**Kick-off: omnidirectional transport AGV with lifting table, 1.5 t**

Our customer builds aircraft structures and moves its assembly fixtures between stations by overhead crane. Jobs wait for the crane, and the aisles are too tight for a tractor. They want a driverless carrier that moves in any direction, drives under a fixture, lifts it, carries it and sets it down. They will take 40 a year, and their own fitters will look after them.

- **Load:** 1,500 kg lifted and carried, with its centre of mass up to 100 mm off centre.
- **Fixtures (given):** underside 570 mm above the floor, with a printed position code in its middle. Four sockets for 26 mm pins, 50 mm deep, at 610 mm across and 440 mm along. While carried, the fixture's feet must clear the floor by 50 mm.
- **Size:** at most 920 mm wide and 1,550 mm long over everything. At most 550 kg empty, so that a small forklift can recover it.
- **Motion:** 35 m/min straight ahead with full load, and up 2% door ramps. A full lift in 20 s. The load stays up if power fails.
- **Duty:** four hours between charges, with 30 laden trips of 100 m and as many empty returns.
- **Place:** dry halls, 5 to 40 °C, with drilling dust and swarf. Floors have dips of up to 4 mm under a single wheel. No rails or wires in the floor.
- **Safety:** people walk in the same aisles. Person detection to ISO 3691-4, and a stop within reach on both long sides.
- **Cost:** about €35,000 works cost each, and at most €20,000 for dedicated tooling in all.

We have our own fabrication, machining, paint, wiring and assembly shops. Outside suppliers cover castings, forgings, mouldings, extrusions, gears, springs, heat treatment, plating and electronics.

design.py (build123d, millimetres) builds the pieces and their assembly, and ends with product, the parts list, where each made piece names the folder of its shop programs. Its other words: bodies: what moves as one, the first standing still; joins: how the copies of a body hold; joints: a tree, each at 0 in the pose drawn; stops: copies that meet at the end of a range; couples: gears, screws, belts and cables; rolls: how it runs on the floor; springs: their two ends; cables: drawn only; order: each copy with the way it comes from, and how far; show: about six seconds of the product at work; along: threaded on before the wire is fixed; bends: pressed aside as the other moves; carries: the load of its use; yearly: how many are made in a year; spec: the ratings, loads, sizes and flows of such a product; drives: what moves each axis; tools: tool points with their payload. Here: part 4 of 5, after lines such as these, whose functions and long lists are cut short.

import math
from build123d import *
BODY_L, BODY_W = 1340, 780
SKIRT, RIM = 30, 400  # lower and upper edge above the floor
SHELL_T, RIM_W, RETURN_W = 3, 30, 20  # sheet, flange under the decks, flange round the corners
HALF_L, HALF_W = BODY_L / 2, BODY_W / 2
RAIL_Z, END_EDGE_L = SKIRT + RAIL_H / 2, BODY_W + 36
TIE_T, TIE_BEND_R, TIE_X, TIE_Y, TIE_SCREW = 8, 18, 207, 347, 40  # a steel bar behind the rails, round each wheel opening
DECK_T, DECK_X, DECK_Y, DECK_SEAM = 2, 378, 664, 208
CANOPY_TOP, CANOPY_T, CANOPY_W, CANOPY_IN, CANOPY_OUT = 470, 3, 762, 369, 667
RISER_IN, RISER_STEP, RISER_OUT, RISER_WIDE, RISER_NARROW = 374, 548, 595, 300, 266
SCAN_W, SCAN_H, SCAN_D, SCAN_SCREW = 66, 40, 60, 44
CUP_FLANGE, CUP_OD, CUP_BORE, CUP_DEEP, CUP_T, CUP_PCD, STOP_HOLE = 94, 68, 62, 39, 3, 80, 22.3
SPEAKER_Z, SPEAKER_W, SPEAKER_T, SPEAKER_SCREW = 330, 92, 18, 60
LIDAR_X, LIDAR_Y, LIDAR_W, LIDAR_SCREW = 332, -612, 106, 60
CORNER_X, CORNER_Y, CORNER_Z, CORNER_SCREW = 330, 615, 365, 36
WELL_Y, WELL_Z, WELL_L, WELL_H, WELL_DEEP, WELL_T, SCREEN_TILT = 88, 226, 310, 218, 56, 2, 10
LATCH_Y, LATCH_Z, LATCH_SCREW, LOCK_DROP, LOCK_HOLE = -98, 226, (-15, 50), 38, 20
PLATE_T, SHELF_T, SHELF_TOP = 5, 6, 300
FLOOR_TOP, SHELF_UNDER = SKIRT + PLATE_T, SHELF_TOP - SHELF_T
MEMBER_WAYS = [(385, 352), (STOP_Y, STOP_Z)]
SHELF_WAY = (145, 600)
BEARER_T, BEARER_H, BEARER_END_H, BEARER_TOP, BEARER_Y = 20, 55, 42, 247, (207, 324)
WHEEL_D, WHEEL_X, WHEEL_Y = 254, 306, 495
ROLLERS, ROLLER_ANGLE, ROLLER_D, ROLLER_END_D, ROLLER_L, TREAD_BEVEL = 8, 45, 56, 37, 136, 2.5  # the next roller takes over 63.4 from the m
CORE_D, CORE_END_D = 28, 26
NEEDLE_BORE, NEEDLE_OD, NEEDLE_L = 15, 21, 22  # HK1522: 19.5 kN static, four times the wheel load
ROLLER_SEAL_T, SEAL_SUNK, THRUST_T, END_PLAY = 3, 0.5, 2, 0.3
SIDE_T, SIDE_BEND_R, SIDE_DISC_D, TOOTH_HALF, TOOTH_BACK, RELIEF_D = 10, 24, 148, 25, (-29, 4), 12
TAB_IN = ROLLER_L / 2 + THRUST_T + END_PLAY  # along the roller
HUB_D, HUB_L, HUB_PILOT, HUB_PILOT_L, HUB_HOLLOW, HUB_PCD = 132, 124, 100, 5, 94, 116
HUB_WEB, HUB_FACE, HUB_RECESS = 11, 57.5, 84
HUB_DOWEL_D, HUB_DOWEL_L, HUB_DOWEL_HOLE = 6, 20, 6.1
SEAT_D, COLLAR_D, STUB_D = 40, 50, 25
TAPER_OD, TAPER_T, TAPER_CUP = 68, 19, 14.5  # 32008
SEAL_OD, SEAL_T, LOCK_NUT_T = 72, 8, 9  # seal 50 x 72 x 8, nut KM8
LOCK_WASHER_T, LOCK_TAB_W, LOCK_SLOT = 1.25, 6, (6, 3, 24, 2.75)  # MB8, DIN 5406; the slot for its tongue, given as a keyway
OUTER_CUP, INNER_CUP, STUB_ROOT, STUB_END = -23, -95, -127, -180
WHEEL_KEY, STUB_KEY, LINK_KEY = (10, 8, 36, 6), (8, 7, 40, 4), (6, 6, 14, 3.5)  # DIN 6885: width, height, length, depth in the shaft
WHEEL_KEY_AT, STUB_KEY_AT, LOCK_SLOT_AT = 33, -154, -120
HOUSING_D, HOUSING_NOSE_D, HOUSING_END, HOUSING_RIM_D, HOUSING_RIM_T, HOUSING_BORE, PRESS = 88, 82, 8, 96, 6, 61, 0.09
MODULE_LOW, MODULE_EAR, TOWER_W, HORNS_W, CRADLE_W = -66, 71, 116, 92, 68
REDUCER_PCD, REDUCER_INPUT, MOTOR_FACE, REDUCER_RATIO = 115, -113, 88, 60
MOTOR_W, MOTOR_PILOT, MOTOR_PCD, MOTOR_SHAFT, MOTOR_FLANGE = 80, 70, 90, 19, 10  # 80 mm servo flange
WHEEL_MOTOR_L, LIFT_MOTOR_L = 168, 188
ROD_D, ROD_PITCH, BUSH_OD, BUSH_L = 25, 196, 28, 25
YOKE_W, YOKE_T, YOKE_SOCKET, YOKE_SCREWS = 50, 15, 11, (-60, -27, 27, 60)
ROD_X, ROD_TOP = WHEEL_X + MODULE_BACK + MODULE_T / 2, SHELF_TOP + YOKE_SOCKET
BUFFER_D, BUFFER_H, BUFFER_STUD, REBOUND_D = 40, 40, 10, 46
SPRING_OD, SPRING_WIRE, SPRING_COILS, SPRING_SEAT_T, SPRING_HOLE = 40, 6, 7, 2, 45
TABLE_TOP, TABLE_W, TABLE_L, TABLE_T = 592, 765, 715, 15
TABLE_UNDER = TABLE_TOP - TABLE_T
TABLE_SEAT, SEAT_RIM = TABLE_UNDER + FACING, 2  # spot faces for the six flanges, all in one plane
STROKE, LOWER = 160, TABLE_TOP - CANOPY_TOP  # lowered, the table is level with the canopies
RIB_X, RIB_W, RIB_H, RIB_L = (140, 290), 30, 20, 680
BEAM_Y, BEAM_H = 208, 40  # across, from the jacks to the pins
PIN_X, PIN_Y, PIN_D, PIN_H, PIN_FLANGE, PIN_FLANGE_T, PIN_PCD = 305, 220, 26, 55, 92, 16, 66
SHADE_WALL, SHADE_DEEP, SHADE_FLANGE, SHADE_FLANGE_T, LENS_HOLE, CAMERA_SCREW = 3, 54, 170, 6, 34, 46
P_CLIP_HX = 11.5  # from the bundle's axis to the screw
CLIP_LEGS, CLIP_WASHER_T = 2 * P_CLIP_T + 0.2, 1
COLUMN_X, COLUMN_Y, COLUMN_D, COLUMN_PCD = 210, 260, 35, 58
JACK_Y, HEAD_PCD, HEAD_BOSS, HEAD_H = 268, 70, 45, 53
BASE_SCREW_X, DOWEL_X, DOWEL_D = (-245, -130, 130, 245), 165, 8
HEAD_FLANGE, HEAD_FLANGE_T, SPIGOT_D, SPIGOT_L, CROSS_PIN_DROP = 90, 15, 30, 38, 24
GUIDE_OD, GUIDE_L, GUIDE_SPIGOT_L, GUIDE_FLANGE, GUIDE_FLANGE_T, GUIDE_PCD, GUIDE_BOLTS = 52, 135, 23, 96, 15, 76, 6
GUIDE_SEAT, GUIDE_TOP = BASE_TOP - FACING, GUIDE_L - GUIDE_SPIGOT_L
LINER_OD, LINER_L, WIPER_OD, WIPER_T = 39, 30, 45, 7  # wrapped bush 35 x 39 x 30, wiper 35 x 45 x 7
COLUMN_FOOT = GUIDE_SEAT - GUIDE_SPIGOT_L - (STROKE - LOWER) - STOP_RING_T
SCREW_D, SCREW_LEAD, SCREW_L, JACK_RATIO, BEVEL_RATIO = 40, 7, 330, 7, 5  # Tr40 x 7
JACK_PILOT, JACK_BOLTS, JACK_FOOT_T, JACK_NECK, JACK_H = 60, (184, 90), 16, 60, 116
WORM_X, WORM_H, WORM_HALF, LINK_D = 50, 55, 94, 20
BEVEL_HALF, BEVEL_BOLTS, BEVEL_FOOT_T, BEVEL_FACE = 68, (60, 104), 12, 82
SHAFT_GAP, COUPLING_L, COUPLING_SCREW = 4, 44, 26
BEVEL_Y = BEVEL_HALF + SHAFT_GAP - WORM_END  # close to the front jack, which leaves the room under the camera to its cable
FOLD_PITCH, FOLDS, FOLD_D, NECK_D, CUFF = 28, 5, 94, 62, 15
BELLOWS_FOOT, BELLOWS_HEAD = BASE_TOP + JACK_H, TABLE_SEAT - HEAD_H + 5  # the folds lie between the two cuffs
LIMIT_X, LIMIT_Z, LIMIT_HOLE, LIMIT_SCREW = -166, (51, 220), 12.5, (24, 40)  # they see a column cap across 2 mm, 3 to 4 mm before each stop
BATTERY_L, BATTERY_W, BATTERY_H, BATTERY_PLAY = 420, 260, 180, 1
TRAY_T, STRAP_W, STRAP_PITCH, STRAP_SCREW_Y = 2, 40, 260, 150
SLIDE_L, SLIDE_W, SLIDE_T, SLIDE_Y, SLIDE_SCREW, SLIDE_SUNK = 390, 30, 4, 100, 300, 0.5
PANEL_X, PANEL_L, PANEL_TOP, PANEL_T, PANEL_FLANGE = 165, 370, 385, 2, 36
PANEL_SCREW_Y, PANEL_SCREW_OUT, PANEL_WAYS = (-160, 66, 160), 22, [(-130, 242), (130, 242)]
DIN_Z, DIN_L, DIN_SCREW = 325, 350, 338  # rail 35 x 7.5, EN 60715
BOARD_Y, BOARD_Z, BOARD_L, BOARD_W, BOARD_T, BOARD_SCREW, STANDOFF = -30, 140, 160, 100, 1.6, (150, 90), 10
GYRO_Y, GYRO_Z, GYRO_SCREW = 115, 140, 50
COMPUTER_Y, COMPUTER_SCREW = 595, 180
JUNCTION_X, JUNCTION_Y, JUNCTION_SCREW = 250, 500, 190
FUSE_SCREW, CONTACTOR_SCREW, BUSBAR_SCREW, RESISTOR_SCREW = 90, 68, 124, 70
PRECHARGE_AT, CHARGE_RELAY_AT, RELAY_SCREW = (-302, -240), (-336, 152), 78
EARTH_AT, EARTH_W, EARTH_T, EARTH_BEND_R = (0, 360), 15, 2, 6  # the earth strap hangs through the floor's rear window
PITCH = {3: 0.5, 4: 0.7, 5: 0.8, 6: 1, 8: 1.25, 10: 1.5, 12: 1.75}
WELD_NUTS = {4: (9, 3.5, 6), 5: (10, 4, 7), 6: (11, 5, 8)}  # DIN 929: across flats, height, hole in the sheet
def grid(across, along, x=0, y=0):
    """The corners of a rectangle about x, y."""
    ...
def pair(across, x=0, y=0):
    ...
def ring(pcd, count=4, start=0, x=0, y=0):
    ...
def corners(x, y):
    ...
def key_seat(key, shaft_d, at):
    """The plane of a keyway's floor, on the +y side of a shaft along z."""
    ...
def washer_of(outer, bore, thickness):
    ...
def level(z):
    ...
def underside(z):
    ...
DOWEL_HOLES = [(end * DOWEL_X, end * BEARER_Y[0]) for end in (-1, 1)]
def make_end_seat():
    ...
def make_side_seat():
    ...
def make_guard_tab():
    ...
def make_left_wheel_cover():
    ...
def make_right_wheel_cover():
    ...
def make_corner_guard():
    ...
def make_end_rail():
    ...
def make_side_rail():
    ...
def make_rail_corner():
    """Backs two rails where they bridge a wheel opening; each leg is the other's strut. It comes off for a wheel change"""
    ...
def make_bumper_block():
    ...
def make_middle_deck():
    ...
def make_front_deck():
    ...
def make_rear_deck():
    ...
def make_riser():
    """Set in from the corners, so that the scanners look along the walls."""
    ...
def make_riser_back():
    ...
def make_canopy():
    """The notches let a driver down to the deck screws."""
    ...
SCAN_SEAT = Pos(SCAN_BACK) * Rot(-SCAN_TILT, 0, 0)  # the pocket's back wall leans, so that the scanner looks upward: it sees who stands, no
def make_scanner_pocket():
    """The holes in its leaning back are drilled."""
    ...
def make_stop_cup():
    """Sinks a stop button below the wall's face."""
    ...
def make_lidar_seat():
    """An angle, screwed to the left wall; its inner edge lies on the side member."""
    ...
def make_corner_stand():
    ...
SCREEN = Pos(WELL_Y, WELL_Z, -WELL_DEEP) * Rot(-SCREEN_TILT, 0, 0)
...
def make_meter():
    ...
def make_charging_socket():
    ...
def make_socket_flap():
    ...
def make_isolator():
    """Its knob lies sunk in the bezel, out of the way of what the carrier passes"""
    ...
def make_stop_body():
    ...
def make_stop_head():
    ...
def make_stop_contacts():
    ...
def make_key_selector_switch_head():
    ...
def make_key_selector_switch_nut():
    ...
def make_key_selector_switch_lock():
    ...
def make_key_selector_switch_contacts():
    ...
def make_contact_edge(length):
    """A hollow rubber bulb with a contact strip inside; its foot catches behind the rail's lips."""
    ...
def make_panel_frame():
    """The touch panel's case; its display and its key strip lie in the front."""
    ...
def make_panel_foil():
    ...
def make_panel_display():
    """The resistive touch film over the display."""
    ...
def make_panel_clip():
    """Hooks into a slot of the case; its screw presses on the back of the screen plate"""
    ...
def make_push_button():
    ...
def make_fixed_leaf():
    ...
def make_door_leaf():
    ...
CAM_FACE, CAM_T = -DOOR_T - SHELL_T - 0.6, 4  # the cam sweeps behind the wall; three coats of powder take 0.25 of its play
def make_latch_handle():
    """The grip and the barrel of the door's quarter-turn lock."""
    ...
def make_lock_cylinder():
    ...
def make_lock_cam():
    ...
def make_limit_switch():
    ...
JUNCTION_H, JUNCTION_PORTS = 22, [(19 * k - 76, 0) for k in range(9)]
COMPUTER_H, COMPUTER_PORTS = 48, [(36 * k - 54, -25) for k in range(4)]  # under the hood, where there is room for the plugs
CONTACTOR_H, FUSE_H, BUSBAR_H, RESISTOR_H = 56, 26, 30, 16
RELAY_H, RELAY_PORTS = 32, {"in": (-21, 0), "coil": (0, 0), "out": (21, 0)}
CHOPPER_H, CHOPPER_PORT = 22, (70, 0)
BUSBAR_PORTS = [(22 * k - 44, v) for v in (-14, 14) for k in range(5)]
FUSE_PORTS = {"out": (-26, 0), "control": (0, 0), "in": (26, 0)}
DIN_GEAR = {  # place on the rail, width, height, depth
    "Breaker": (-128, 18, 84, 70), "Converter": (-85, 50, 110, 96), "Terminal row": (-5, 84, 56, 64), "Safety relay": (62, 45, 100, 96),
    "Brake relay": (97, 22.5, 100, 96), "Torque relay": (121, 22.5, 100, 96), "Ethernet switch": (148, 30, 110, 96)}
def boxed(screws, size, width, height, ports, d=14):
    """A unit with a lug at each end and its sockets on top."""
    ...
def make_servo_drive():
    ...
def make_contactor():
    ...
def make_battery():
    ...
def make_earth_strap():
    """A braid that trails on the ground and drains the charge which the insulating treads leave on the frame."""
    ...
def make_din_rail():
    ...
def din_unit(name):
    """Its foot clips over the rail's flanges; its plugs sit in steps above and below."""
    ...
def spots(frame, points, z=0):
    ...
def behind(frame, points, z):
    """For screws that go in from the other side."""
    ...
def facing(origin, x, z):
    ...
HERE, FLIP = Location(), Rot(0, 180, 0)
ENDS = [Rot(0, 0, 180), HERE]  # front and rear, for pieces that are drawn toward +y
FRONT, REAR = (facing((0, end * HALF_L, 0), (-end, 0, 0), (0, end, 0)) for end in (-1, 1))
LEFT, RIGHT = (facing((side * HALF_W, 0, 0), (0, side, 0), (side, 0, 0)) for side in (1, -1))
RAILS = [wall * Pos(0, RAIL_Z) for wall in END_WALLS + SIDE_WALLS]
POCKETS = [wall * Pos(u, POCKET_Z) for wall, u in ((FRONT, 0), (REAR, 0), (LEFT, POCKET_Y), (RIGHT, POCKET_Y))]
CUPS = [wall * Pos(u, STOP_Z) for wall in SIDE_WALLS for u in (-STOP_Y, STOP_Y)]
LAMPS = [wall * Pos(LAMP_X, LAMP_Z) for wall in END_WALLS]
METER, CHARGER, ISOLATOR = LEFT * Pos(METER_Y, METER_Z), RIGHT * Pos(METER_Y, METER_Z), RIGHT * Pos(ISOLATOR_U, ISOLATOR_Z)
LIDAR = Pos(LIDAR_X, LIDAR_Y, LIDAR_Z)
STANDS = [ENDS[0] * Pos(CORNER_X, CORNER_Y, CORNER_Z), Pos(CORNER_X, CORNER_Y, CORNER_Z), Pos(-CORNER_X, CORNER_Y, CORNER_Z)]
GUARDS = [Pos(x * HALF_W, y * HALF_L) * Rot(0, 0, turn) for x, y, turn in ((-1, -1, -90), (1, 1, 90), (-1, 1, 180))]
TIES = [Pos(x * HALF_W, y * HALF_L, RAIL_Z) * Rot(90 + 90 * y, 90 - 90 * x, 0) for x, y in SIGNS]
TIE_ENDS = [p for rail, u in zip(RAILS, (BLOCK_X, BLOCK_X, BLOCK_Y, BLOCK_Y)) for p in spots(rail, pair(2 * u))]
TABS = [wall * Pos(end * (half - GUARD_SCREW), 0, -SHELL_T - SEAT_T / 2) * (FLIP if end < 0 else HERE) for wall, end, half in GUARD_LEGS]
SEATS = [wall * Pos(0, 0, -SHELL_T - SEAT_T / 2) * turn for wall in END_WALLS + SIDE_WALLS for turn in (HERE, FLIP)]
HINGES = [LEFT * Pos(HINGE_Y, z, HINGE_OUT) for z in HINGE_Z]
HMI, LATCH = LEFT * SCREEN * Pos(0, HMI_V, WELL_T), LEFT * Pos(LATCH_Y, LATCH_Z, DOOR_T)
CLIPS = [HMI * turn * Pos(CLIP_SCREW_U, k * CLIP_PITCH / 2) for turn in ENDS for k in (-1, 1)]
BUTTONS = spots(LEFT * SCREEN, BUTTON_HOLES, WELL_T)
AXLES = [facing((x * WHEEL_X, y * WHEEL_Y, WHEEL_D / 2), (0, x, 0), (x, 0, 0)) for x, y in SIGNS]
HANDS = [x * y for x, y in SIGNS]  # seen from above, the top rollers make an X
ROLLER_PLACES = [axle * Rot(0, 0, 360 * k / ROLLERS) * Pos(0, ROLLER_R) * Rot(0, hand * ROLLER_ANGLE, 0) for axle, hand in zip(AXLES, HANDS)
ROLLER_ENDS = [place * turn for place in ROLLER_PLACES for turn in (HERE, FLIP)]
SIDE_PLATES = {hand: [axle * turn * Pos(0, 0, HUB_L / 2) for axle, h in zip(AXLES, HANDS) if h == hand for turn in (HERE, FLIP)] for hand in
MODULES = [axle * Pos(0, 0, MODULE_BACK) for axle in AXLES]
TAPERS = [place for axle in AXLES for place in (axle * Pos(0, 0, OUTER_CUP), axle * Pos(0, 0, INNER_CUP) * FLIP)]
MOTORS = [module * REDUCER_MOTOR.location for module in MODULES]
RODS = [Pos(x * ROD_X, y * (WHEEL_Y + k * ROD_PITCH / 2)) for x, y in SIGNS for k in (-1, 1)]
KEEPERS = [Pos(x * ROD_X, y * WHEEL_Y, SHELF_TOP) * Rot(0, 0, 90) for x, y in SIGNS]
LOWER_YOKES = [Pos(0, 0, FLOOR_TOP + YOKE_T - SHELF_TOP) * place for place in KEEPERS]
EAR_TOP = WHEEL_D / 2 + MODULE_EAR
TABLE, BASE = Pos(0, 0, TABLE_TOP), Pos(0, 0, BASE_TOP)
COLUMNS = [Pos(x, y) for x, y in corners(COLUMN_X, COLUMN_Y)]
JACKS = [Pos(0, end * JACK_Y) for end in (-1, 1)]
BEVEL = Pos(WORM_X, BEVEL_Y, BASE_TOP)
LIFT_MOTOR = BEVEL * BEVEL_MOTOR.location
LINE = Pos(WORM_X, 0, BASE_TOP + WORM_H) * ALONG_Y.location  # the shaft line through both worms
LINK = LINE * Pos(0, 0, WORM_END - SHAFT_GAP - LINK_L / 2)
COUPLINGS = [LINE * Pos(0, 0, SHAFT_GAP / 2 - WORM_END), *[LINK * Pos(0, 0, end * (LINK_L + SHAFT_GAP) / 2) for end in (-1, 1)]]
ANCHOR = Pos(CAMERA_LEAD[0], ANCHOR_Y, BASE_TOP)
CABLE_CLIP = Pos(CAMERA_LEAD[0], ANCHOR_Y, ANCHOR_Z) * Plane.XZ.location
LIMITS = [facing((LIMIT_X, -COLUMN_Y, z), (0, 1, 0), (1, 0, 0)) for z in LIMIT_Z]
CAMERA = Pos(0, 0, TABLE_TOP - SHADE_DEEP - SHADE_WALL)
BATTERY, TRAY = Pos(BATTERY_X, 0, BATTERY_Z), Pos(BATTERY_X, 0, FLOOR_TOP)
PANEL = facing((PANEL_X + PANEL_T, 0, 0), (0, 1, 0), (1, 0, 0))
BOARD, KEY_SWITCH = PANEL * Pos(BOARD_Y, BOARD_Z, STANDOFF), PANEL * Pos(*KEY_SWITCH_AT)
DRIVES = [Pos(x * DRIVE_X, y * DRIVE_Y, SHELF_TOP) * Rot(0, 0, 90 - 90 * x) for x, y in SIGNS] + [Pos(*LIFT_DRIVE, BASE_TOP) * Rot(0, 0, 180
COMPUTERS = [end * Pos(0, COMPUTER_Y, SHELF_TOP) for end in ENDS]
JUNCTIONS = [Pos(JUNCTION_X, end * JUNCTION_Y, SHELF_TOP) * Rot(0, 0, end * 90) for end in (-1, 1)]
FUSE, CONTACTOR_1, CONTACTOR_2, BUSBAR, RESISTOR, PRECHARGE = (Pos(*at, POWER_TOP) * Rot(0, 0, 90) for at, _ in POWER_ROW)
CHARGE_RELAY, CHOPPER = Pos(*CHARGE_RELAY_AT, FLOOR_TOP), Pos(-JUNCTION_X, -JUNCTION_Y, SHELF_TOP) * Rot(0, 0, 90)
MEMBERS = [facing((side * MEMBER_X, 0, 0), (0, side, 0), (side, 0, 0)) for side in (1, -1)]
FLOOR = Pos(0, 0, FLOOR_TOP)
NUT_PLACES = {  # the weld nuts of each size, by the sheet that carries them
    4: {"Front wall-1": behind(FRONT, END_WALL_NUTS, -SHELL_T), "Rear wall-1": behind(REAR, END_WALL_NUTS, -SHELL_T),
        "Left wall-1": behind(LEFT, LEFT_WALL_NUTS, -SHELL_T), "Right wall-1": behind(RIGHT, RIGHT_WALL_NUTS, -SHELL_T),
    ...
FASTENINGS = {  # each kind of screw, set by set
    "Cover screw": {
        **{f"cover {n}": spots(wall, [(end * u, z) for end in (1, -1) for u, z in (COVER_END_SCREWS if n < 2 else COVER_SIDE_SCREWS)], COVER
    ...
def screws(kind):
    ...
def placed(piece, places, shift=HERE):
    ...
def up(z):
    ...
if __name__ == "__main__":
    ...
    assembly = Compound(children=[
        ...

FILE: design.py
        *placed(make_end_seat(), SEATS[:4]),  # End seat
        *placed(make_side_seat(), SEATS[4:]),  # Side seat
        *placed(make_guard_tab(), TABS),  # Guard tab
        *placed(make_left_wheel_cover(), ENDS, Pos(-HALF_W, HALF_L) * Rot(0, 0, 180)),  # Left wheel cover
        *placed(make_right_wheel_cover(), ENDS, Pos(HALF_W, HALF_L) * Rot(0, 0, 180)),  # Right wheel cover
        *placed(make_corner_guard(), GUARDS),  # Corner guard
        *placed(make_end_rail(), RAILS[:2]),  # End rail
        *placed(make_side_rail(), RAILS[2:]),  # Side rail
        *placed(make_rail_corner(), TIES),  # Rail corner
        *placed(make_bumper_block(), TIE_ENDS, up(-TIE_T)),  # Bumper block
        *placed(make_contact_edge(END_EDGE_L), RAILS[:2]),  # End contact edge

        *placed(make_contact_edge(BODY_L), RAILS[2:]),  # Side contact edge
        up(RIM) * make_middle_deck(),  # Middle deck-1
        up(RIM) * make_deck_grommet(),  # Deck grommet-1
        ENDS[0] * up(RIM) * make_front_deck(),  # Front deck-1
        up(RIM) * make_rear_deck(),  # Rear deck-1
        *placed(make_riser(), ENDS, up(RIM + DECK_T)),  # Riser
        *placed(make_riser_back(), ENDS, Pos(0, RISER_IN, RIM + DECK_T)),  # Riser back
        *placed(make_canopy(), ENDS, up(CANOPY_TOP - CANOPY_T)),  # Canopy
        *placed(washer_of(12, 6.4, 1.6), FASTENINGS["Deck screw"]["decks"], up(-1.6)),  # Deck washer
        *placed(make_scanner_pocket(), POCKETS),  # Scanner pocket
        *placed(make_scanner_body(), POCKETS, SCAN_SEAT),  # Scanner
        *placed(make_scanner_hood(), POCKETS, SCAN_SEAT),  # Scanner hood
        *placed(make_stop_cup(), CUPS),  # Stop cup
        *placed(make_stop_body(), CUPS, up(-CUP_DEEP)),  # Stop button
        *placed(make_stop_head(), CUPS, up(-CUP_DEEP)),  # Stop button head
        *placed(washer_of(29, 22, 6), CUPS, up(-CUP_DEEP - CUP_T - 6)),  # Stop button nut
        *placed(make_stop_contacts(), CUPS, up(-CUP_DEEP)),  # Stop button contacts
        FRONT * Pos(0, SPEAKER_Z) * make_speaker(),  # Speaker-1
        *placed(make_lamp_base(), LAMPS),  # Lamp
        *placed(make_lamp_lens(), LAMPS),  # Lamp lens
        METER * make_meter(),  # Battery meter-1
        CHARGER * make_charging_socket(),  # Charging socket-1
        CHARGER * make_socket_flap(),  # Charging socket flap-1
        ISOLATOR * make_isolator(),  # Isolator-1
        LIDAR * make_lidar_seat(),  # Lidar seat-1
        LIDAR * make_lidar_base(),  # Lidar base-1
        LIDAR * make_lidar_housing(),  # Lidar housing-1
        LIDAR * make_lidar_window(),  # Lidar window-1
        LIDAR * make_lidar_cap(),  # Lidar cap-1
        *placed(make_corner_stand(), STANDS),  # Corner stand
        *placed(make_corner_scanner_base(), STANDS[:2]),  # Corner scanner
        *placed(make_corner_scanner_head(), STANDS[:2]),  # Corner scanner head
        STANDS[2] * make_antenna(),  # Antenna-1
        LEFT * make_door(),  # Door-1
        LEFT * make_screen_well(),  # Screen well-1
        *placed(make_well_cheek(), spots(LEFT, pair(WELL_L + WELL_T, WELL_Y))),  # Well cheek
        LEFT * SCREEN * make_screen_plate(),  # Screen plate-1
        HMI * make_panel_frame(),  # Touch panel-1
        HMI * make_panel_foil(),  # Touch panel keys-1
        HMI * make_panel_display(),  # Touch panel display-1
        *placed(make_panel_clip(), CLIPS),  # Touch panel clip
        *placed(make_push_button(), BUTTONS),  # Push button
        *placed(nut_of(12, 14, 3), BUTTONS, up(-WELL_T - 3)),  # Push button nut
        *placed(make_fixed_leaf(), HINGES),  # Fixed hinge leaf
        *placed(make_door_leaf(), HINGES),  # Door hinge leaf
        LATCH * make_latch_handle(),  # Latch handle-1
        LATCH * Pos(0, -LOCK_DROP) * make_lock_cylinder(),  # Lock cylinder-1
        LATCH * Pos(0, -LOCK_DROP) * make_lock_cam(),  # Lock cam-1
        *placed(make_module_plate(), MODULES),  # Module plate
        *placed(washer_of(BUSH_OD, ROD_D, BUSH_L), [rod * up(z) for rod in RODS for z in (WHEEL_D / 2 + MODULE_LOW, EAR_TOP - BUSH_L)]),  # Rod bush
        *placed(make_bearing_housing(), AXLES),  # Bearing housing
        *placed(make_taper_cup(), TAPERS),  # Taper bearing cup
        *placed(make_taper_cone(), TAPERS),  # Taper bearing cone
        *placed(make_shaft_seal(), AXLES, up(HOUSING_END) * FLIP),  # Shaft seal
        *placed(make_spindle(), AXLES),  # Spindle
        *placed(make_lock_washer(), AXLES, up(INNER_CUP - TAPER_T) * FLIP),  # Lock washer
        *placed(make_lock_nut(), AXLES, up(INNER_CUP - TAPER_T - LOCK_WASHER_T) * FLIP),  # Lock nut
        *placed(key_of(STUB_KEY), AXLES, key_seat(STUB_KEY, STUB_D, STUB_KEY_AT).location),  # Reducer key
        *placed(key_of(WHEEL_KEY), AXLES, key_seat(WHEEL_KEY, SEAT_D, WHEEL_KEY_AT).location),  # Wheel key
        *placed(make_reducer(), MODULES),  # Reducer
        *placed(make_reducer_output(), MODULES),  # Reducer output
        *placed(pinion_of(MOTOR_FACE, 24), MOTORS),  # Reducer input
        *placed(motor_of(WHEEL_MOTOR_L), MOTORS),  # Wheel motor
        *placed(rotor_of(WHEEL_MOTOR_L), MOTORS),  # Wheel motor rotor
        *placed(make_guide_rod(), RODS, up(ROD_TOP)),  # Guide rod
        *placed(make_rod_keeper(), LOWER_YOKES + [place * FLIP for place in KEEPERS]),  # Rod keeper
        *placed(make_spring_seat(), [rod * up(z) for z in (EAR_TOP, SHELF_TOP - SPRING_SEAT_T) for rod in RODS]),  # Spring seat
        *placed(make_spring(), RODS, up(EAR_TOP + SPRING_SEAT_T)),  # Spring
        *placed(make_rebound_ring(), RODS, FLOOR * up(YOKE_T)),  # Rebound ring
        *placed(make_buffer(), KEEPERS, up(-SHELF_T)),  # Buffer
        *placed(make_wheel_hub(), AXLES),  # Wheel hub
        *placed(make_hub_cap(), AXLES, up(HUB_FACE)),  # Hub cap
        *placed(rod_of(HUB_DOWEL_D, HUB_DOWEL_L), [p for axle in AXLES for turn in (HERE, FLIP) for p in spots(axle * turn, pair(HUB_PCD), HUB_L / 2 + SIDE_T - HUB_DOWEL_L - 1)]),  # Hub dowel
        *placed(make_right_hand_plate(), SIDE_PLATES[1]),  # Right hand plate
        *placed(make_left_hand_plate(), SIDE_PLATES[-1]),  # Left hand plate
        *placed(make_roller_core(), ROLLER_PLACES),  # Roller core
        *placed(make_roller_tyre(), ROLLER_PLACES),  # Roller tyre
        *placed(make_roller_shaft(), ROLLER_PLACES),  # Roller shaft
        *placed(make_needle_bearing(), ROLLER_ENDS, up(ROLLER_L / 2 - 2 * SEAL_SUNK - ROLLER_SEAL_T - NEEDLE_L)),  # Needle bearing
        *placed(make_roller_seal(), ROLLER_ENDS, up(ROLLER_L / 2 - SEAL_SUNK - ROLLER_SEAL_T)),  # Roller seal
        *placed(washer_of(CORE_END_D, NEEDLE_BORE + 0.05, THRUST_T), ROLLER_ENDS, up(TAB_IN - THRUST_T)),  # Thrust bearing
        BASE * make_lift_base(),  # Lift base-1
        *placed(rod_of(DOWEL_D, 24), spots(HERE, DOWEL_HOLES, BEARER_TOP - 12)),  # Base dowel
        *placed(make_guide_bush(), COLUMNS, up(GUIDE_SEAT)),  # Guide bush
        *placed(washer_of(LINER_OD, COLUMN_D, LINER_L), [place * up(GUIDE_SEAT + z) for place in COLUMNS for z in (-GUIDE_SPIGOT_L, GUIDE_TOP - WIPER_T - LINER_L)]),  # Guide liner
        *placed(make_wiper(), COLUMNS, up(GUIDE_SEAT + GUIDE_TOP - WIPER_T)),  # Guide wiper
        *placed(make_column(), COLUMNS, up(COLUMN_FOOT)),  # Column
        *placed(make_column_flange(), COLUMNS, up(TABLE_SEAT)),  # Column flange
        *placed(make_column_cap(), COLUMNS, up(COLUMN_FOOT)),  # Column cap
        *placed(make_stop_ring(), [place * up(z) for z in (COLUMN_FOOT, FLOOR_TOP) for place in COLUMNS]),  # Stop ring
        *placed(make_jack_case(), JACKS, BASE),  # Jack case
        *placed(make_jack_wheel(), JACKS, BASE),  # Jack worm wheel
        *placed(washer_of(70, 50.1, 14), [jack * BASE * up(z) for jack in JACKS for z in JACK_THRUST]),  # Jack thrust bearing
        *placed(make_jack_worm(), JACKS, LINE),  # Jack worm
        *placed(make_jack_spindle(), JACKS, up(TABLE_SEAT - HEAD_H)),  # Jack spindle
        *placed(make_jack_head(), JACKS, up(TABLE_SEAT)),  # Jack head
        *placed(rod_of(DOWEL_D, 40), JACKS, facing((-20, 0, TABLE_SEAT - CROSS_PIN_DROP), (0, 1, 0), (1, 0, 0))),  # Cross pin
        *placed(make_bellows(), JACKS, up(BELLOWS_FOOT)),  # Bellows
        *placed(washer_of(JACK_NECK + 3, JACK_NECK - 0.4, CUFF), JACKS, up(BELLOWS_FOOT - CUFF)),  # Lower bellows cuff
        *placed(washer_of(HEAD_BOSS + 3, HEAD_BOSS - 0.4, CUFF), JACKS, up(BELLOWS_HEAD)),  # Upper bellows cuff
        *placed(clip_of(JACK_NECK + 3), JACKS, up(BELLOWS_FOOT - CUFF + 2)),  # Lower bellows clip
        *placed(clip_of(HEAD_BOSS + 3), JACKS, up(BELLOWS_HEAD + 3) * Rot(0, 0, -90)),  # Upper bellows clip
        BEVEL * make_bevel_gearbox(),  # Bevel gearbox-1
        LINE * up(BEVEL_Y) * make_bevel_output(),  # Bevel gearbox output-1
        LIFT_MOTOR * pinion_of(BEVEL_FACE, 6.4),  # Bevel gearbox input-1
        LIFT_MOTOR * motor_of(LIFT_MOTOR_L),  # Lift motor-1
        LIFT_MOTOR * rotor_of(LIFT_MOTOR_L),  # Lift motor rotor-1
        LINK * make_link_shaft(),  # Link shaft-1
        *placed(key_of(LINK_KEY), [LINK * key_seat(LINK_KEY, LINK_D, end * LINK_KEY_AT).location for end in (-1, 1)]),  # Link key
        *placed(make_coupling(), COUPLINGS),  # Coupling
        BEVEL * make_shaft_guard(),  # Shaft guard-1
        BEVEL * ENDS[0] * make_coupling_guard(),  # Coupling guard-1
        ANCHOR * make_cable_anchor(),  # Cable anchor-1
        CABLE_CLIP * make_p_clip_band(),  # Cable clip-1
        CABLE_CLIP * make_p_clip_liner(),  # Cable clip liner-1
        CABLE_CLIP * Pos(P_CLIP_HX, 0, CLIP_LEGS) * washer_of(10, 5.3, CLIP_WASHER_T),  # Cable clip washer-1
        Pos(LIMIT_X, -COLUMN_Y, FLOOR_TOP) * make_limit_bracket(),  # Limit bracket-1
        *placed(make_limit_switch(), LIMITS),  # Limit switch
        *placed(nut_of(12, 17, 4), [limit * up(z) for limit in LIMITS for z in (-4, SHELL_T)]),  # Limit switch nut
        TABLE * make_table(),  # Table-1
        *placed(make_table_rib(), [Pos(side * x, 0, TABLE_UNDER) for x in RIB_X for side in (-1, 1)]),  # Table rib
        *placed(make_table_beam(), ENDS, Pos(0, BEAM_Y, TABLE_UNDER) * Rot(90, 0, 0)),  # Table beam
        *placed(make_locating_pin(), spots(TABLE, corners(PIN_X, PIN_Y))),  # Locating pin
        Pos(0, 0, TABLE_UNDER) * make_insert_seat(),  # Insert seat-1
        TABLE * make_table_insert(),  # Table insert-1
        TABLE * make_camera_shade(),  # Camera shade-1
        CAMERA * make_camera(),  # Code camera-1
        CAMERA * make_camera_plug(),  # Camera plug-1
        TRAY * make_battery_tray(),  # Battery tray-1
        BATTERY * make_battery(),  # Battery-1
        *placed(make_slide_strip(), spots(BATTERY, [(0, -SLIDE_Y), (0, SLIDE_Y)])),  # Slide strip
        *placed(make_battery_guide(), [TRAY * end for end in ENDS], up(TRAY_T)),  # Battery guide
        *placed(make_battery_strap(), spots(TRAY, pair(STRAP_PITCH), 2 * TRAY_T)),  # Battery strap
        TRAY * Pos(-BATTERY_L / 2, 0) * make_battery_chock(),  # Battery chock-1
        PANEL * make_control_panel(),  # Control panel-1
        PANEL * Pos(0, DIN_Z) * make_din_rail(),  # Mounting rail-1
        PANEL * Pos(DIN_GEAR["Breaker"][0], DIN_Z) * din_unit("Breaker"),  # Breaker-1
        PANEL * Pos(DIN_GEAR["Converter"][0], DIN_Z) * din_unit("Converter"),  # Converter-1
        PANEL * Pos(DIN_GEAR["Terminal row"][0], DIN_Z) * din_unit("Terminal row"),  # Terminal row-1
        PANEL * Pos(DIN_GEAR["Safety relay"][0], DIN_Z) * din_unit("Safety relay"),  # Safety relay-1
        PANEL * Pos(DIN_GEAR["Brake relay"][0], DIN_Z) * din_unit("Brake relay"),  # Brake relay-1
        PANEL * Pos(DIN_GEAR["Torque relay"][0], DIN_Z) * din_unit("Torque relay"),  # Torque relay-1
        PANEL * Pos(DIN_GEAR["Ethernet switch"][0], DIN_Z) * din_unit("Ethernet switch"),  # Ethernet switch-1
        KEY_SWITCH * make_key_selector_switch_head(),  # Key switch-1
        KEY_SWITCH * make_key_selector_switch_lock(),  # Key switch lock-1
        KEY_SWITCH * make_key_selector_switch_nut(),  # Key switch nut-1
        KEY_SWITCH * make_key_selector_switch_contacts(),  # Key switch contacts-1
        *placed(make_standoff(), spots(BOARD, BOARD_HOLES, -STANDOFF)),  # Standoff
        *placed(nylon_nut_of(3, 5.5), behind(BOARD, BOARD_HOLES, -STANDOFF - PANEL_T)),  # Standoff nut
        *placed(nylon_nut_of(4, 7), behind(PANEL, PANEL_BOLTS, -PANEL_T)),  # Panel nut
        BOARD * make_controller_board(),  # Controller board-1
        PANEL * Pos(GYRO_Y, GYRO_Z) * boxed(GYRO_SCREW, 4, 40, 22, [(0, 0)]),  # Inertial sensor-1
        *placed(make_servo_drive(), DRIVES),  # Servo drive
        COMPUTERS[0] * boxed(COMPUTER_SCREW, 4, 84, COMPUTER_H, COMPUTER_PORTS),  # Navigation computer-1
        COMPUTERS[1] * boxed(COMPUTER_SCREW, 4, 70, COMPUTER_H, COMPUTER_PORTS),  # Wireless client-1
        *placed(boxed(JUNCTION_SCREW, 4, 36, JUNCTION_H, JUNCTION_PORTS), JUNCTIONS),  # Junction box
        FUSE * boxed(FUSE_SCREW, 5, 36, FUSE_H, list(FUSE_PORTS.values()), 16),  # Main fuse-1
        *placed(make_contactor(), [CONTACTOR_1, CONTACTOR_2]),  # Contactor
        BUSBAR * boxed(BUSBAR_SCREW, 5, 56, BUSBAR_H, BUSBAR_PORTS, 16),  # Bus bar block-1
        RESISTOR * boxed(RESISTOR_SCREW, 5, 28, RESISTOR_H, pair(36), 10),  # Precharge unit-1
        PRECHARGE * boxed(RELAY_SCREW, 5, 28, RELAY_H, list(RELAY_PORTS.values()), 10),  # Precharge relay-1
        CHARGE_RELAY * boxed(RELAY_SCREW, 5, 30, RELAY_H, list(RELAY_PORTS.values()), 16),  # Charge relay-1
        CHOPPER * boxed(JUNCTION_SCREW, 4, 36, CHOPPER_H, [CHOPPER_PORT], 16),  # Braking chopper-1
        FLOOR * Pos(*EARTH_AT) * make_earth_strap(),  # Earth strap-1
        *placed(grommet_of(PLATE_T), [member * Pos(end * y, z) for member in MEMBERS for y, z in MEMBER_WAYS for end in (-1, 1)]),  # Member grommet
        *placed(grommet_of(SHELF_T), [p for end in ENDS for p in spots(end, pair(2 * SHELF_WAY[0], y=SHELF_WAY[1]), SHELF_UNDER)]),  # Shelf grommet
        *placed(grommet_of(PANEL_T), spots(PANEL, PANEL_WAYS, -PANEL_T)),  # Panel grommet
        *screws("Cover screw"),  # Cover screw
        *screws("Door screw"),  # Door screw
        *screws("Bezel screw"),  # Bezel screw

        *screws("Side plate screw"),  # Side plate screw
        *screws("Board screw"),  # Board screw
        *screws("Scanner screw"),  # Scanner screw
        *screws("Sensor screw"),  # Sensor screw
        *screws("Gear screw"),  # Gear screw
        *screws("Bracket screw"),  # Bracket screw
        *screws("Switchgear screw"),  # Switchgear screw
        *screws("Deck screw"),  # Deck screw
        *screws("Gyro screw"),  # Gyro screw
        *screws("Motor screw"),  # Motor screw
        *screws("Guide screw"),  # Guide screw
        *screws("Keeper screw"),  # Keeper screw
        *screws("Table screw"),  # Table screw
        *screws("Base screw"),  # Base screw
        *screws("Reducer screw"),  # Reducer screw
        *screws("Jack screw"),  # Jack screw
        *screws("Hub bolt"),  # Hub bolt
        *screws("Roller bolt"),  # Roller bolt
        *screws("Set screw"),  # Set screw
        *screws("Hinge screw"),  # Hinge screw
        *screws("Rail screw"),  # Rail screw
        *screws("Shade screw"),  # Shade screw
        *screws("Flush screw"),  # Flush screw
        *screws("Pin screw"),  # Pin screw
        *screws("Column screw"),  # Column screw
        *screws("Tie screw"),  # Tie screw
        *screws("Slide screw"),  # Slide screw
        *screws("Strap screw"),  # Strap screw
        *screws("Lower yoke screw"),  # Lower yoke screw
        *screws("Upper yoke screw"),  # Upper yoke screw
    ])


# ================================================================ what each piece is
S355, SHEET, GALVANISED, C45, SHAFT = "structural steel S355", "steel DC01", "galvanised steel DX51D", "steel C45", "hardened shaft steel"
TEMPERED, ALU_SHEET = "alloy steel 42CrMo4", "aluminium 5052-H32"
ALU, CREAM, BLACK, BRIGHT = "aluminium 6061-T6", "#f3eee2 paint", "#161616 paint", "zinc steel"
MADE = {  # copies, material, finish
    "Floor": (1, S355, CREAM), "Bulkhead": (2, S355, CREAM), "Shelf": (2, S355, CREAM), "Side member": (2, S355, CREAM), "Lift bearer": (4, S355, CREAM),
    "Switchgear ledge": (1, S355, CREAM), "Battery hatch": (1, SHEET, CREAM), "Rail corner": (4, S355, BLACK), "Shaft guard": (1, GALVANISED, BRIGHT),
    "Front wall": (1, SHEET, CREAM), "Rear wall": (1, SHEET, CREAM), "Left wall": (1, SHEET, CREAM), "Right wall": (1, SHEET, CREAM),
    "End seat": (4, SHEET, CREAM), "Side seat": (4, SHEET, CREAM), "Guard tab": (6, SHEET, CREAM),
    "Left wheel cover": (2, SHEET, CREAM), "Right wheel cover": (2, SHEET, CREAM), "Corner guard": (3, SHEET, CREAM),
    "End rail": (2, "aluminium 6063-T6", BLACK), "Side rail": (2, "aluminium 6063-T6", BLACK),
    "Middle deck": (1, ALU_SHEET, CREAM), "Front deck": (1, ALU_SHEET, CREAM), "Rear deck": (1, ALU_SHEET, CREAM),
    "Riser": (2, ALU_SHEET, CREAM), "Riser back": (2, ALU_SHEET, CREAM), "Canopy": (2, ALU_SHEET, CREAM),
    "Scanner pocket": (4, "ABS", "black plastic"), "Stop cup": (4, ALU, BLACK), "Lidar seat": (1, SHEET, CREAM), "Corner stand": (3, SHEET, BRIGHT),
    "Door": (1, SHEET, CREAM), "Screen well": (1, SHEET, CREAM), "Well cheek": (2, SHEET, CREAM), "Screen plate": (1, SHEET, "#b9a888 paint"),
    "Module plate": (4, ALU, "aluminium"), "Bearing housing": (4, C45, "blackened steel"), "Spindle": (4, TEMPERED, "ground steel"),
    "Guide rod": (8, SHAFT, "ground steel"), "Rod keeper": (8, ALU, "aluminium"), "Spring seat": (16, SHEET, BRIGHT), "Spring": (8, "spring steel", "blackened steel"),
    "Rebound ring": (8, "rubber NBR", "black rubber"), "Wheel hub": (4, "aluminium 7075-T6", "aluminium"), "Hub cap": (4, TEMPERED, BRIGHT),
    "Right hand plate": (4, S355, "blackened steel"), "Left hand plate": (4, S355, "blackened steel"),
    "Roller core": (32, S355, "bright steel"), "Roller tyre": (32, "rubber PU", "#2a2622 rubber"), "Roller shaft": (32, SHAFT, "ground steel"),
    "Lift base": (1, S355, BRIGHT), "Column": (4, SHAFT, "chrome"), "Column flange": (4, TEMPERED, BRIGHT), "Column cap": (4, C45, BRIGHT),
    "Stop ring": (8, "rubber NBR", "black rubber"), "Jack head": (2, C45, BRIGHT), "Link shaft": (1, C45, "ground steel"), "Limit bracket": (1, SHEET, BRIGHT),
    "Table": (1, S355, CREAM), "Table rib": (4, S355, CREAM), "Table beam": (2, S355, CREAM), "Insert seat": (1, S355, CREAM), "Table insert": (1, S355, CREAM), "Camera shade": (1, ALU, BLACK),
    "Locating pin": (4, C45, "brass"),
    "Battery tray": (1, GALVANISED, BRIGHT), "Battery strap": (2, GALVANISED, BRIGHT), "Battery chock": (1, GALVANISED, BRIGHT),
    "Control panel": (1, GALVANISED, BRIGHT), "Controller board": (1, "FR4", "green plastic"),
    "Battery guide": (2, GALVANISED, BRIGHT), "Slide strip": (2, "acetal (POM)", "white plastic"), "Fuse hatch": (1, SHEET, CREAM), "Bumper block": (8, S355, CREAM),
    "Guide bush": (4, C45, "blackened steel"), "Coupling guard": (1, GALVANISED, BRIGHT), "Cable anchor": (1, GALVANISED, BRIGHT)}


def thread(size, start, end, male=False, pitch=None):
    return {"male": male, "d": size, "pitch": pitch or PITCH[size], "from": list(start), "to": list(end)}


def taps(plane, points, size, depth):
    """The tapped holes of a bought unit, from a plane down into it."""
    return [thread(size, *[(plane.location * Pos(*p, z)).position for z in (0, -depth)]) for p in points]


STOP_BUTTON = "latching mushroom stop button 22 mm, 24 V 2 A, two NC contacts"
PUSH_BUTTON = "stainless push button M12, 24 V 2 A"
KEY_SWITCH_NAME = "panel key switch 22 mm, 2 positions, maintained, 1 NO + 1 NC"
P_CLIP = "P-clip 5 mm, band 12 wide, rubber-lined steel, M5"
TAPER = "taper roller bearing 32008, 40 x 68 x 19"
EDGE = "safety contact edge 25 mm, 8.2 kilohm, with lead"
SCANNER = "2D laser scanner 24 V 4 W, 270 degrees, two safety outputs, 16 switched field sets, with lead and M12 plug"
CORNER_SCANNER = "2D obstacle scanner 24 V 3 W, 270 degrees, two safety outputs, 16 switched field sets"
CODE_CAMERA = "upward code reading camera 5 W, powered over Ethernet, with angled M12 plug"
CHARGING_SOCKET = "charging socket 60 V 30 A with pilot contact and sprung flap"
NAVIGATION_LIDAR = "360 degree navigation lidar 24 V 10 W, Ethernet, 106 mm"
LAMP = "LED warning lamp 24 V 3 W, with lead"
TOUCH_PANEL = "7 inch touch panel with eight keys 24 V 6 W, RS-485"
DOOR_HINGE, DOOR_LOCK = "surface hinge 56 x 54, 180 degrees", "cabinet handle with quarter-turn lock, detents at both ends"
WHEEL_MOTOR = "servo motor 48 V 750 W, 2.39 N m, 3000 rpm, 24 V brake, encoder"
LIFT_MOTOR_NAME = "servo motor 48 V 1 kW, 3.18 N m, 3000 rpm, 24 V brake, absolute encoder"
REDUCER = "right-angle planetary reducer 60:1, hollow shaft 25, 260 N m"
JACK = "worm gearbox lead screw jack Tr40 x 7, 7:1, 25 kN"
BEVEL_BOX = "bevel gearbox 5:1 with through shaft 20"
BELLOWS = "vented spindle bellows 94 mm with cuffs 60 and 45, stroke 170"
LIMIT_SWITCH = "inductive proximity switch M12, 4 mm range, 24 V, NC, with two nuts"
BOUGHT = {  # copies, name, material, finish, grams, threads
    "End contact edge": (2, EDGE + ", 816 long", "rubber EPDM", "black rubber", 330), "Side contact edge": (2, EDGE + ", 1340 long", "rubber EPDM", "black rubber", 530),
    "Scanner": (4, SCANNER, "aluminium", "#1b8fe0 paint", 190, taps(underside(0), pair(SCAN_SCREW), 3, 7)), "Scanner hood": (4, SCANNER, "PC", "black plastic", 60),
    "Stop button": (4, STOP_BUTTON, "pa6", "black plastic", 14, [thread(22, (0, 0, -13), (0, 0, -0.5), True, 1.5)]), "Stop button head": (4, STOP_BUTTON, "pa6", "red plastic", 14),
    "Stop button nut": (4, STOP_BUTTON, "pa6", "grey plastic", 4, [thread(22, (0, 0, 0), (0, 0, 6), False, 1.5)]), "Stop button contacts": (4, STOP_BUTTON, "pa6", "grey plastic", 28),
    "Speaker": (1, "voice alarm 24 V 10 W, with lead", "ABS", "#262626 plastic", 180, taps(underside(0), pair(SPEAKER_SCREW), 4, 8)),
    "Lamp": (2, LAMP, "aluminium", "aluminium", 25), "Lamp lens": (2, LAMP, "PC", "#cfd3d6 plastic", 15),
    "Battery meter": (1, "battery meter 48 V 1 W, RS-485", "ABS", "black plastic", 110), "Charging socket": (1, CHARGING_SOCKET, "PA6", "black plastic", 140),
    "Charging socket flap": (1, CHARGING_SOCKET, "PA6", "black plastic", 11),
    "Isolator": (1, "battery isolator switch 60 V 250 A with a sunk knob", "PA6", "black plastic", 260),
    "Lidar base": (1, NAVIGATION_LIDAR, "aluminium", "#17b3ad paint", 250, taps(underside(0), grid(LIDAR_SCREW, LIDAR_SCREW), 5, 9)),
    "Lidar housing": (1, NAVIGATION_LIDAR, "ABS", "black plastic", 330), "Lidar window": (1, NAVIGATION_LIDAR, "acrylic", "#a30d14 plastic", 170),
    "Lidar cap": (1, NAVIGATION_LIDAR, "ABS", "black plastic", 50),
    "Corner scanner": (2, CORNER_SCANNER, "aluminium", "aluminium", 200, taps(underside(0), pair(CORNER_SCREW), 4, 8)), "Corner scanner head": (2, CORNER_SCANNER, "PC", "black plastic", 80),
    "Antenna": (1, "dual-band WLAN antenna", "ASA", "black plastic", 90, taps(underside(0), pair(CORNER_SCREW), 4, 8)),
    "Touch panel": (1, TOUCH_PANEL, "PC-ABS", "#4a4f54 plastic", 700), "Touch panel keys": (1, TOUCH_PANEL, "PET", "#77848f plastic", 20),
    "Touch panel display": (1, TOUCH_PANEL, "PET", "#6f8ea6 plastic", 40), "Touch panel clip": (4, "mounting clip for touch panels", "steel", BRIGHT, 10, taps(level(-5), [(0, 0)], 5, 10)),
    "Push button": (3, PUSH_BUTTON, "stainless steel 304", "stainless steel", 5.8, [thread(12, (0, 0, 0), (0, 0, -12), True, 0.75)]),
    "Push button nut": (3, PUSH_BUTTON, "nickel brass", "nickel", 1.1, [thread(12, (0, 0, 0), (0, 0, 3), False, 0.75)]),
    "Fixed hinge leaf": (2, DOOR_HINGE, "zinc", BLACK, 70), "Door hinge leaf": (2, DOOR_HINGE, "zinc", BLACK, 50),
    "Latch handle": (1, DOOR_LOCK, "zinc", "#2b2b2d paint", 190, taps(underside(0), [(0, -v) for v in LATCH_SCREW], 4, 7)),
    "Lock cylinder": (1, DOOR_LOCK, "zinc", "chrome", 16, taps(underside(CAM_FACE - 1.5), [(0, 0)], 4, 9)),
    "Lock cam": (1, "cam 42 for a quarter-turn lock, square 8", "steel", BRIGHT, 26),
    "Rod bush": (16, "wrapped composite bush 25 x 28 x 25", "mild steel strip with sintered bronze and PTFE lining", "tin-plated steel", 23),
    "Taper bearing cup": (8, TAPER, "bearing steel 100Cr6", "ground steel", 89), "Taper bearing cone": (8, TAPER, "bearing steel 100Cr6", "ground steel", 181),
    "Shaft seal": (4, "rotary shaft seal 50 x 72 x 8, type AS, nbr", "rubber", "black rubber", 37),
    "Lock nut": (4, "slotted nut KM8, M40 x 1.5, DIN 981", "steel", "blackened steel", 85, [thread(SEAT_D, (0, 0, 0), (0, 0, LOCK_NUT_T), False, 1.5)]),
    "Lock washer": (4, "tab washer MB8, 40 x 62 x 1.25, DIN 5406", "steel", "bright steel", 12),
    "Reducer key": (4, "parallel key DIN6885 A 8x7x40, steel C45", C45, "bright steel", 17), "Wheel key": (4, "parallel key DIN6885 A 10x8x36, steel C45", C45, "bright steel", 21),
    "Link key": (2, "parallel key DIN6885 A 6x6x14, steel C45", C45, "bright steel", 4),
    "Reducer": (4, REDUCER, "aluminium", "#8d949b paint", 3200, taps(Plane.XY, ring(REDUCER_PCD, 4, 45), 8, 16) + taps(REDUCER_MOTOR, ring(MOTOR_PCD, 4, 45), 6, 14)),
    "Reducer output": (4, REDUCER, "steel", "bright steel", 1200), "Reducer input": (4, REDUCER, "steel", "bright steel", 400),
    "Wheel motor": (4, WHEEL_MOTOR, "aluminium", BLACK, 2400), "Wheel motor rotor": (4, WHEEL_MOTOR, "steel", "bright steel", 900),
    "Buffer": (4, "polyurethane spring buffer 40 x 40, 90 Shore A, 700 N/mm, stud M8 x 10", "rubber", "black rubber", 85, [thread(8, (0, 0, 0), (0, 0, BUFFER_STUD), True)]),
    "Needle bearing": (64, "double-row drawn cup needle bearing HK1522, 15 x 21 x 22", "bearing steel 100Cr6", "bright steel", 20),
    "Roller seal": (64, "double-lip sealing ring SD 15 x 21 x 3", "rubber", "black rubber", 1),
    "Thrust bearing": (64, "self-lubricating bronze thrust washer 15 x 26 x 2", "bronze", "bronze", 6),
    "Guide liner": (8, "wrapped composite bush 35 x 39 x 30", "mild steel strip with sintered bronze and PTFE lining", "tin-plated steel", 52),
    "Guide wiper": (4, "rod wiper 35 x 45 x 7/10, nbr in a steel case", "rubber", "black rubber", 12),
    "Cable clip": (1, P_CLIP, "zinc steel", BRIGHT, 4.2), "Cable clip liner": (1, P_CLIP, "rubber", "black rubber", 0.6),
    "Jack case": (2, JACK, "ductile iron", "#38567a paint", 5200), "Jack worm wheel": (2, JACK, "bronze", "bronze", 1100), "Jack thrust bearing": (4, JACK, "steel", "bright steel", 160),
    "Jack worm": (2, JACK, "steel", "bright steel", 550), "Jack spindle": (2, JACK, C45, "bright steel", 2900),
    "Bellows": (2, BELLOWS, "rubber CR", "black rubber", 130), "Lower bellows cuff": (2, BELLOWS, "rubber CR", "black rubber", 6), "Upper bellows cuff": (2, BELLOWS, "rubber CR", "black rubber", 5),
    "Lower bellows clip": (2, "worm drive hose clip 50-70", "stainless steel 304", "stainless steel", 30), "Upper bellows clip": (2, "worm drive hose clip 40-60", "stainless steel 304", "stainless steel", 25),
    "Bevel gearbox": (1, BEVEL_BOX, "aluminium", "#38567a paint", 1900, taps(BEVEL_MOTOR, ring(MOTOR_PCD, 4, 45), 6, 14)),
    "Bevel gearbox output": (1, BEVEL_BOX, "steel", "bright steel", 550), "Bevel gearbox input": (1, BEVEL_BOX, "steel", "bright steel", 260),
    "Lift motor": (1, LIFT_MOTOR_NAME, "aluminium", BLACK, 2800), "Lift motor rotor": (1, LIFT_MOTOR_NAME, "steel", "bright steel", 1100),
    "Coupling": (3, "diaphragm coupling 44 x 44, keyed bores 20, 20 N m", "aluminium", "aluminium", 140, taps(COUPLING_SIDE, pair(COUPLING_SCREW), 5, 12)),
    "Limit switch": (2, LIMIT_SWITCH, "brass", "nickel", 25, [thread(12, (0, 0, -14), (0, 0, 36), True, 1)]),
    "Limit switch nut": (4, LIMIT_SWITCH, "brass", "nickel", 4, [thread(12, (0, 0, 0), (0, 0, 4), False, 1)]),
    "Code camera": (1, CODE_CAMERA, "aluminium", BLACK, 220, taps(Plane.XY, grid(CAMERA_SCREW, CAMERA_SCREW), 4, 8)), "Camera plug": (1, CODE_CAMERA, "PA6", "black plastic", 18),
    "Battery": (1, "lithium iron phosphate battery 51.2 V 60 Ah with protection, thermistors and a bow handle, 150 A", "steel", "#30343a paint", 31000),
    "Mounting rail": (1, "top hat rail 35 x 7.5, EN 60715", "steel", BRIGHT, 105), "Breaker": (1, "circuit breaker 60 V 10 A", "PA6", "white plastic", 120),
    "Converter": (1, "DC converter 48 V to 24 V 240 W", "aluminium", "aluminium", 650), "Terminal row": (1, "row of fused terminals 24 V 10 A", "PA6", "grey plastic", 160),
    "Safety relay": (1, "programmable two-channel safety controller 24 V 4 W, PL e, with 8.2 kilohm and encoder inputs, delayed outputs and Ethernet", "PA6", "#f2c200 plastic", 300),
    "Brake relay": (1, "two-channel force-guided safety contact block 24 V 2 W, two NO paths 6 A with suppressors, one NC feedback path", "PA6", "#f2c200 plastic", 150),
    "Torque relay": (1, "two-channel force-guided safety contact block 24 V 2 W, four NO paths 6 A with suppressors, one NC feedback path", "PA6", "#f2c200 plastic", 170),
    "Key switch": (1, KEY_SWITCH_NAME, "pa6", "black plastic", 12, [thread(22, (0, 0, -2), (0, 0, -16), True, 1.5)]), "Key switch lock": (1, KEY_SWITCH_NAME, "zinc alloy", "chrome", 24),
    "Key switch nut": (1, KEY_SWITCH_NAME, "pa6", "grey plastic", 2.5, [thread(22, (0, 0, -2), (0, 0, -6.87), False, 1.5)]), "Key switch contacts": (1, KEY_SWITCH_NAME, "pa6", "grey plastic", 31),
    "Ethernet switch": (1, "five-port PoE Ethernet switch 24 V 3 W", "aluminium", "#3b4a5e paint", 240),
    "Standoff": (6, "brass board spacer M3, 10 high, stud 6", "brass", "brass", 2.2, [thread(3, (0, 0, 0), (0, 0, -6), True), thread(3, (0, 0, STANDOFF), (0, 0, STANDOFF - 6))]),
    "Inertial sensor": (1, "inertial sensor 24 V 1 W, CAN", "aluminium", "#c25a12 paint", 70),
    "Servo drive": (5, "servo drive 48 V 25 A, 60 A peak, CAN, two-channel safe torque off, encoder output", "aluminium", "#2d2f33 paint", 450),
    "Navigation computer": (1, "fanless navigation computer 24 V 25 W", "aluminium", "#55595f paint", 900), "Wireless client": (1, "WLAN client and pendant receiver 24 V 6 W", "aluminium", "#55595f paint", 450),
    "Junction box": (2, "eight-port sensor junction box 24 V 4 A", "PBT", "#f2c200 plastic", 180), "Main fuse": (1, "fuse holder 80 V with a 150 A fuse and a 15 A fuse", "PA6", "black plastic", 130),
    "Contactor": (2, "DC contactor 48 V 200 A, coil 24 V 2 W, with mirror contact and terminal boots", "PA6", "black plastic", 420), "Bus bar block": (1, "two-pole distribution block 80 V 160 A with six 40 A fuses", "PA6", "grey plastic", 380),
    "Precharge unit": (1, "precharge resistor 22 ohm 50 W", "aluminium", "#b89a3c paint", 60),
    "Precharge relay": (1, "fused relay 80 V 5 A, coil 24 V 1 W, with mirror contact and a slow 1 A fuse", "PA6", "black plastic", 70),
    "Charge relay": (1, "fused relay 80 V 50 A, coil 24 V 2 W, with a 30 A fuse", "PA6", "black plastic", 120),
    "Braking chopper": (1, "braking chopper 60 V 40 A with its 1.5 ohm resistor and thermal switch, 1.5 kJ a stop", "aluminium", "aluminium", 330),
    "Earth strap": (1, "earth strap, copper braid 16 mm2, 15 x 2 x 100, with one pressed eye M5", "copper", "copper", 16),
    "Deck grommet": (1, "grommet strip for 2 mm sheet, 90 long", "rubber", "black rubber", 2),
    **{f"Weld nut M{size}": (sum(map(len, NUT_PLACES[size].values())), f"hexagon weld nut M{size}, DIN 929, unplated", "steel", CREAM, grams, [thread(size, (0, 0, -NUT_PILOT), (0, 0, WELD_NUTS[size][1]))])
       for size, grams in ((4, 1.5), (5, 2.1), (6, 3))},
    **{f"{wall} grommet": (count, f"rubber grommet, open, 36 x 30, {thickness} mm panel", "rubber", "black rubber", 7) for wall, count, thickness in (("Member", 8, PLATE_T), ("Shelf", 4, SHELF_T), ("Panel", 2, PANEL_T))}}
STANDARD = {  # copies, name
    "Deck washer": (len(FASTENINGS["Deck screw"]["decks"]), "ISO7089 M6"), "Base dowel": (2, f"ISO2338 {DOWEL_D}x24"), "Cross pin": (2, f"ISO2338 {DOWEL_D}x40"),
    "Cable clip washer": (1, "ISO7089 M5"), "Hub dowel": (16, f"ISO2338 {HUB_DOWEL_D}x{HUB_DOWEL_L}"), "Standoff nut": (len(BOARD_HOLES), "ISO10511 M3"), "Panel nut": (len(PANEL_BOLTS), "ISO10511 M4"),
    **{kind: (sum(map(len, FASTENINGS[kind].values())), f"{standard} M{size}x{length}") for kind, (standard, size, length) in SCREWS.items()}}
COUNT = {name: row[0] for name, row in {**MADE, **BOUGHT, **STANDARD}.items()}

PIECES = {name: {"folder": name.lower().replace(" ", "_"), "material": material, "finish": finish} for name, (_, material, finish) in MADE.items()}
PIECES |= {name: dict(zip(("bought", "material", "finish", "grams", "threads"), row[1:])) for name, row in BOUGHT.items()}
PIECES |= {name: {"bought": row[1], "finish": BRIGHT} for name, row in STANDARD.items()}
for wall in ("Member", "Shelf", "Panel"):  # grommets are folded to go in
    PIECES[f"{wall} grommet"]["flexible"] = True
PIECES["Cable clip liner"]["flexible"] = True


def every(*names):
    return [f"{name}-{k + 1}" for name in names for k in range(COUNT[name])]


def share(n, parts, *names):
    """Of each piece, the n-th of so many equal runs of copies."""
    return [f"{name}-{k + 1}" for name in names for k in range(n * COUNT[name] // parts, (n + 1) * COUNT[name] // parts)]


def fastened(*sets):
    """The screws of these sets."""
    found = []
    for kind, groups in FASTENINGS.items():
        owners = [name for name, places in groups.items() for _ in places]
        found += [f"{kind}-{k + 1}" for k, name in enumerate(owners) if name in sets]
    return found


def nuts_on(sheet, *sizes):
    """The weld nuts of these sizes on a sheet."""
    return [f"Weld nut M{size}-{k + 1}" for size in sizes for k, owner in enumerate(name for name, places in NUT_PLACES[size].items() for _ in places) if owner == sheet]


def point(place, x=0, y=0, z=0):
    return [round(c, 2) for c in (place * Pos(x, y, z)).position]


def way(place, x=0, y=0, z=1):
    return [round(c, 5) for c in (place * Pos(x, y, z)).position - place.position]


# ================================================================ what moves
CORNERS = ["front left", "front right", "rear left", "rear right"]
PLATES = [share(HANDS[:n].count(hand), 2, "Right hand plate" if hand > 0 else "Left hand plate") for n, hand in enumerate(HANDS)]
DOOR_COPIES = every("Door", "Screen well", "Well cheek", "Screen plate", "Touch panel", "Touch panel keys", "Touch panel display", "Touch panel clip", "Push button",
                    "Push button nut", "Door hinge leaf", "Latch handle") + fastened("screen plate", "latch", "door leaves", "clips") + nuts_on("Door-1", 5) + nuts_on("Screen well-1", 4)
BODIES = {
    "frame": ["Floor-1"], "door": DOOR_COPIES, "lock": every("Lock cylinder", "Lock cam") + fastened("cam"), "key": every("Key switch lock"),
    "table": every("Table", "Table rib", "Table beam", "Insert seat", "Locating pin", "Table insert", "Camera shade", "Code camera", "Camera plug", "Column", "Column flange", "Column cap", "Jack spindle", "Jack head",
                   "Cross pin", "Upper bellows cuff", "Upper bellows clip") + share(0, 2, "Stop ring") + fastened("table", "pins", "insert", "shade", "camera", "caps"),
    "front nut": ["Jack worm wheel-1"], "rear nut": ["Jack worm wheel-2"],
    "line shaft": every("Jack worm", "Link shaft", "Link key", "Coupling", "Bevel gearbox output") + fastened("couplings"), "lift rotor": every("Lift motor rotor", "Bevel gearbox input")}
JOINTS = [
    {"name": "lift", "type": "slide", "on": "frame", "moves": "table", "at": [0, 0, TABLE_TOP], "axis": [0, 0, 1], "range": [-LOWER, STROKE - LOWER]},
    *[{"name": f"{end} nut", "type": "hinge", "on": "frame", "moves": f"{end} nut", "at": point(jack * BASE, z=WORM_H), "axis": [0, 0, 1]} for end, jack in zip(("front", "rear"), JACKS)],
    {"name": "line shaft", "type": "hinge", "on": "frame", "moves": "line shaft", "at": point(LINE), "axis": way(LINE)},
    {"name": "lift rotor", "type": "hinge", "on": "frame", "moves": "lift rotor", "at": point(LIFT_MOTOR), "axis": way(LIFT_MOTOR)},
    {"name": "door", "type": "hinge", "on": "frame", "moves": "door", "at": point(HINGES[0]), "axis": [0, 0, 1], "range": [0, 180], "after": {"lock": 90}, "holds_by": "hand"},
    {"name": "lock", "type": "hinge", "on": "door", "moves": "lock", "at": point(LATCH, y=-LOCK_DROP), "axis": way(LATCH), "range": [0, 90], "holds_by": ["Lock cylinder-1", "Latch handle-1"]},
    {"name": "key", "type": "hinge", "on": "frame", "moves": "key", "at": point(KEY_SWITCH), "axis": way(KEY_SWITCH), "range": [-90, 0], "holds_by": ["Key switch lock-1", "Key switch-1"]}]
STOPS = [{"joint": "lift", "at": -LOWER, "between": ["Column cap-1", "Stop ring-5"]}, {"joint": "lift", "at": STROKE - LOWER, "between": ["Stop ring-1", "Guide bush-1"]},
         {"joint": "door", "at": 0, "between": ["Door-1", "Left wall-1"]}, {"joint": "door", "at": 180, "between": ["Door hinge leaf-1", "Fixed hinge leaf-1"]},
         *[{"joint": "lock", "at": at, "between": ["Lock cylinder-1", "Latch handle-1"]} for at in (0, 90)]]
# The chain is written from the table back to the motor, which is what drives it; the rear nut lifts its spindle as the front one does
COUPLES = [{"follows": "front nut", "drive": "lift", "ratio": -360 / SCREW_LEAD, "between": ["Jack worm wheel-1", "Jack spindle-1"], "unit": True},
           {"follows": "line shaft", "drive": "front nut", "ratio": JACK_RATIO, "between": ["Jack worm-1", "Jack worm wheel-1"], "unit": True},
           {"follows": "rear nut", "drive": "line shaft", "ratio": 1 / JACK_RATIO, "between": ["Jack worm wheel-2", "Jack worm-2"], "unit": True},
           {"follows": "lift rotor", "drive": "line shaft", "ratio": BEVEL_RATIO, "between": ["Bevel gearbox input-1", "Bevel gearbox output-1"], "unit": True}]
SPRINGS = [{"copy": f"Bellows-{k + 1}", "from": ["frame", point(jack, z=BELLOWS_FOOT)], "to": ["table", point(jack, z=BELLOWS_HEAD)]} for k, jack in enumerate(JACKS)]
# Lift: 3.18 N m x 35, at 72% in the gears and 30% in the screws. Wheels: 2.39 N m x 60 at 90%; the drives limit the peak to twice that.
DRIVEN = [{"joint": "lift", "by": ["Lift motor-1", "Lift motor rotor-1"], "rated": 21000, "peak": 42000, "speed": 10, "brake": True}]
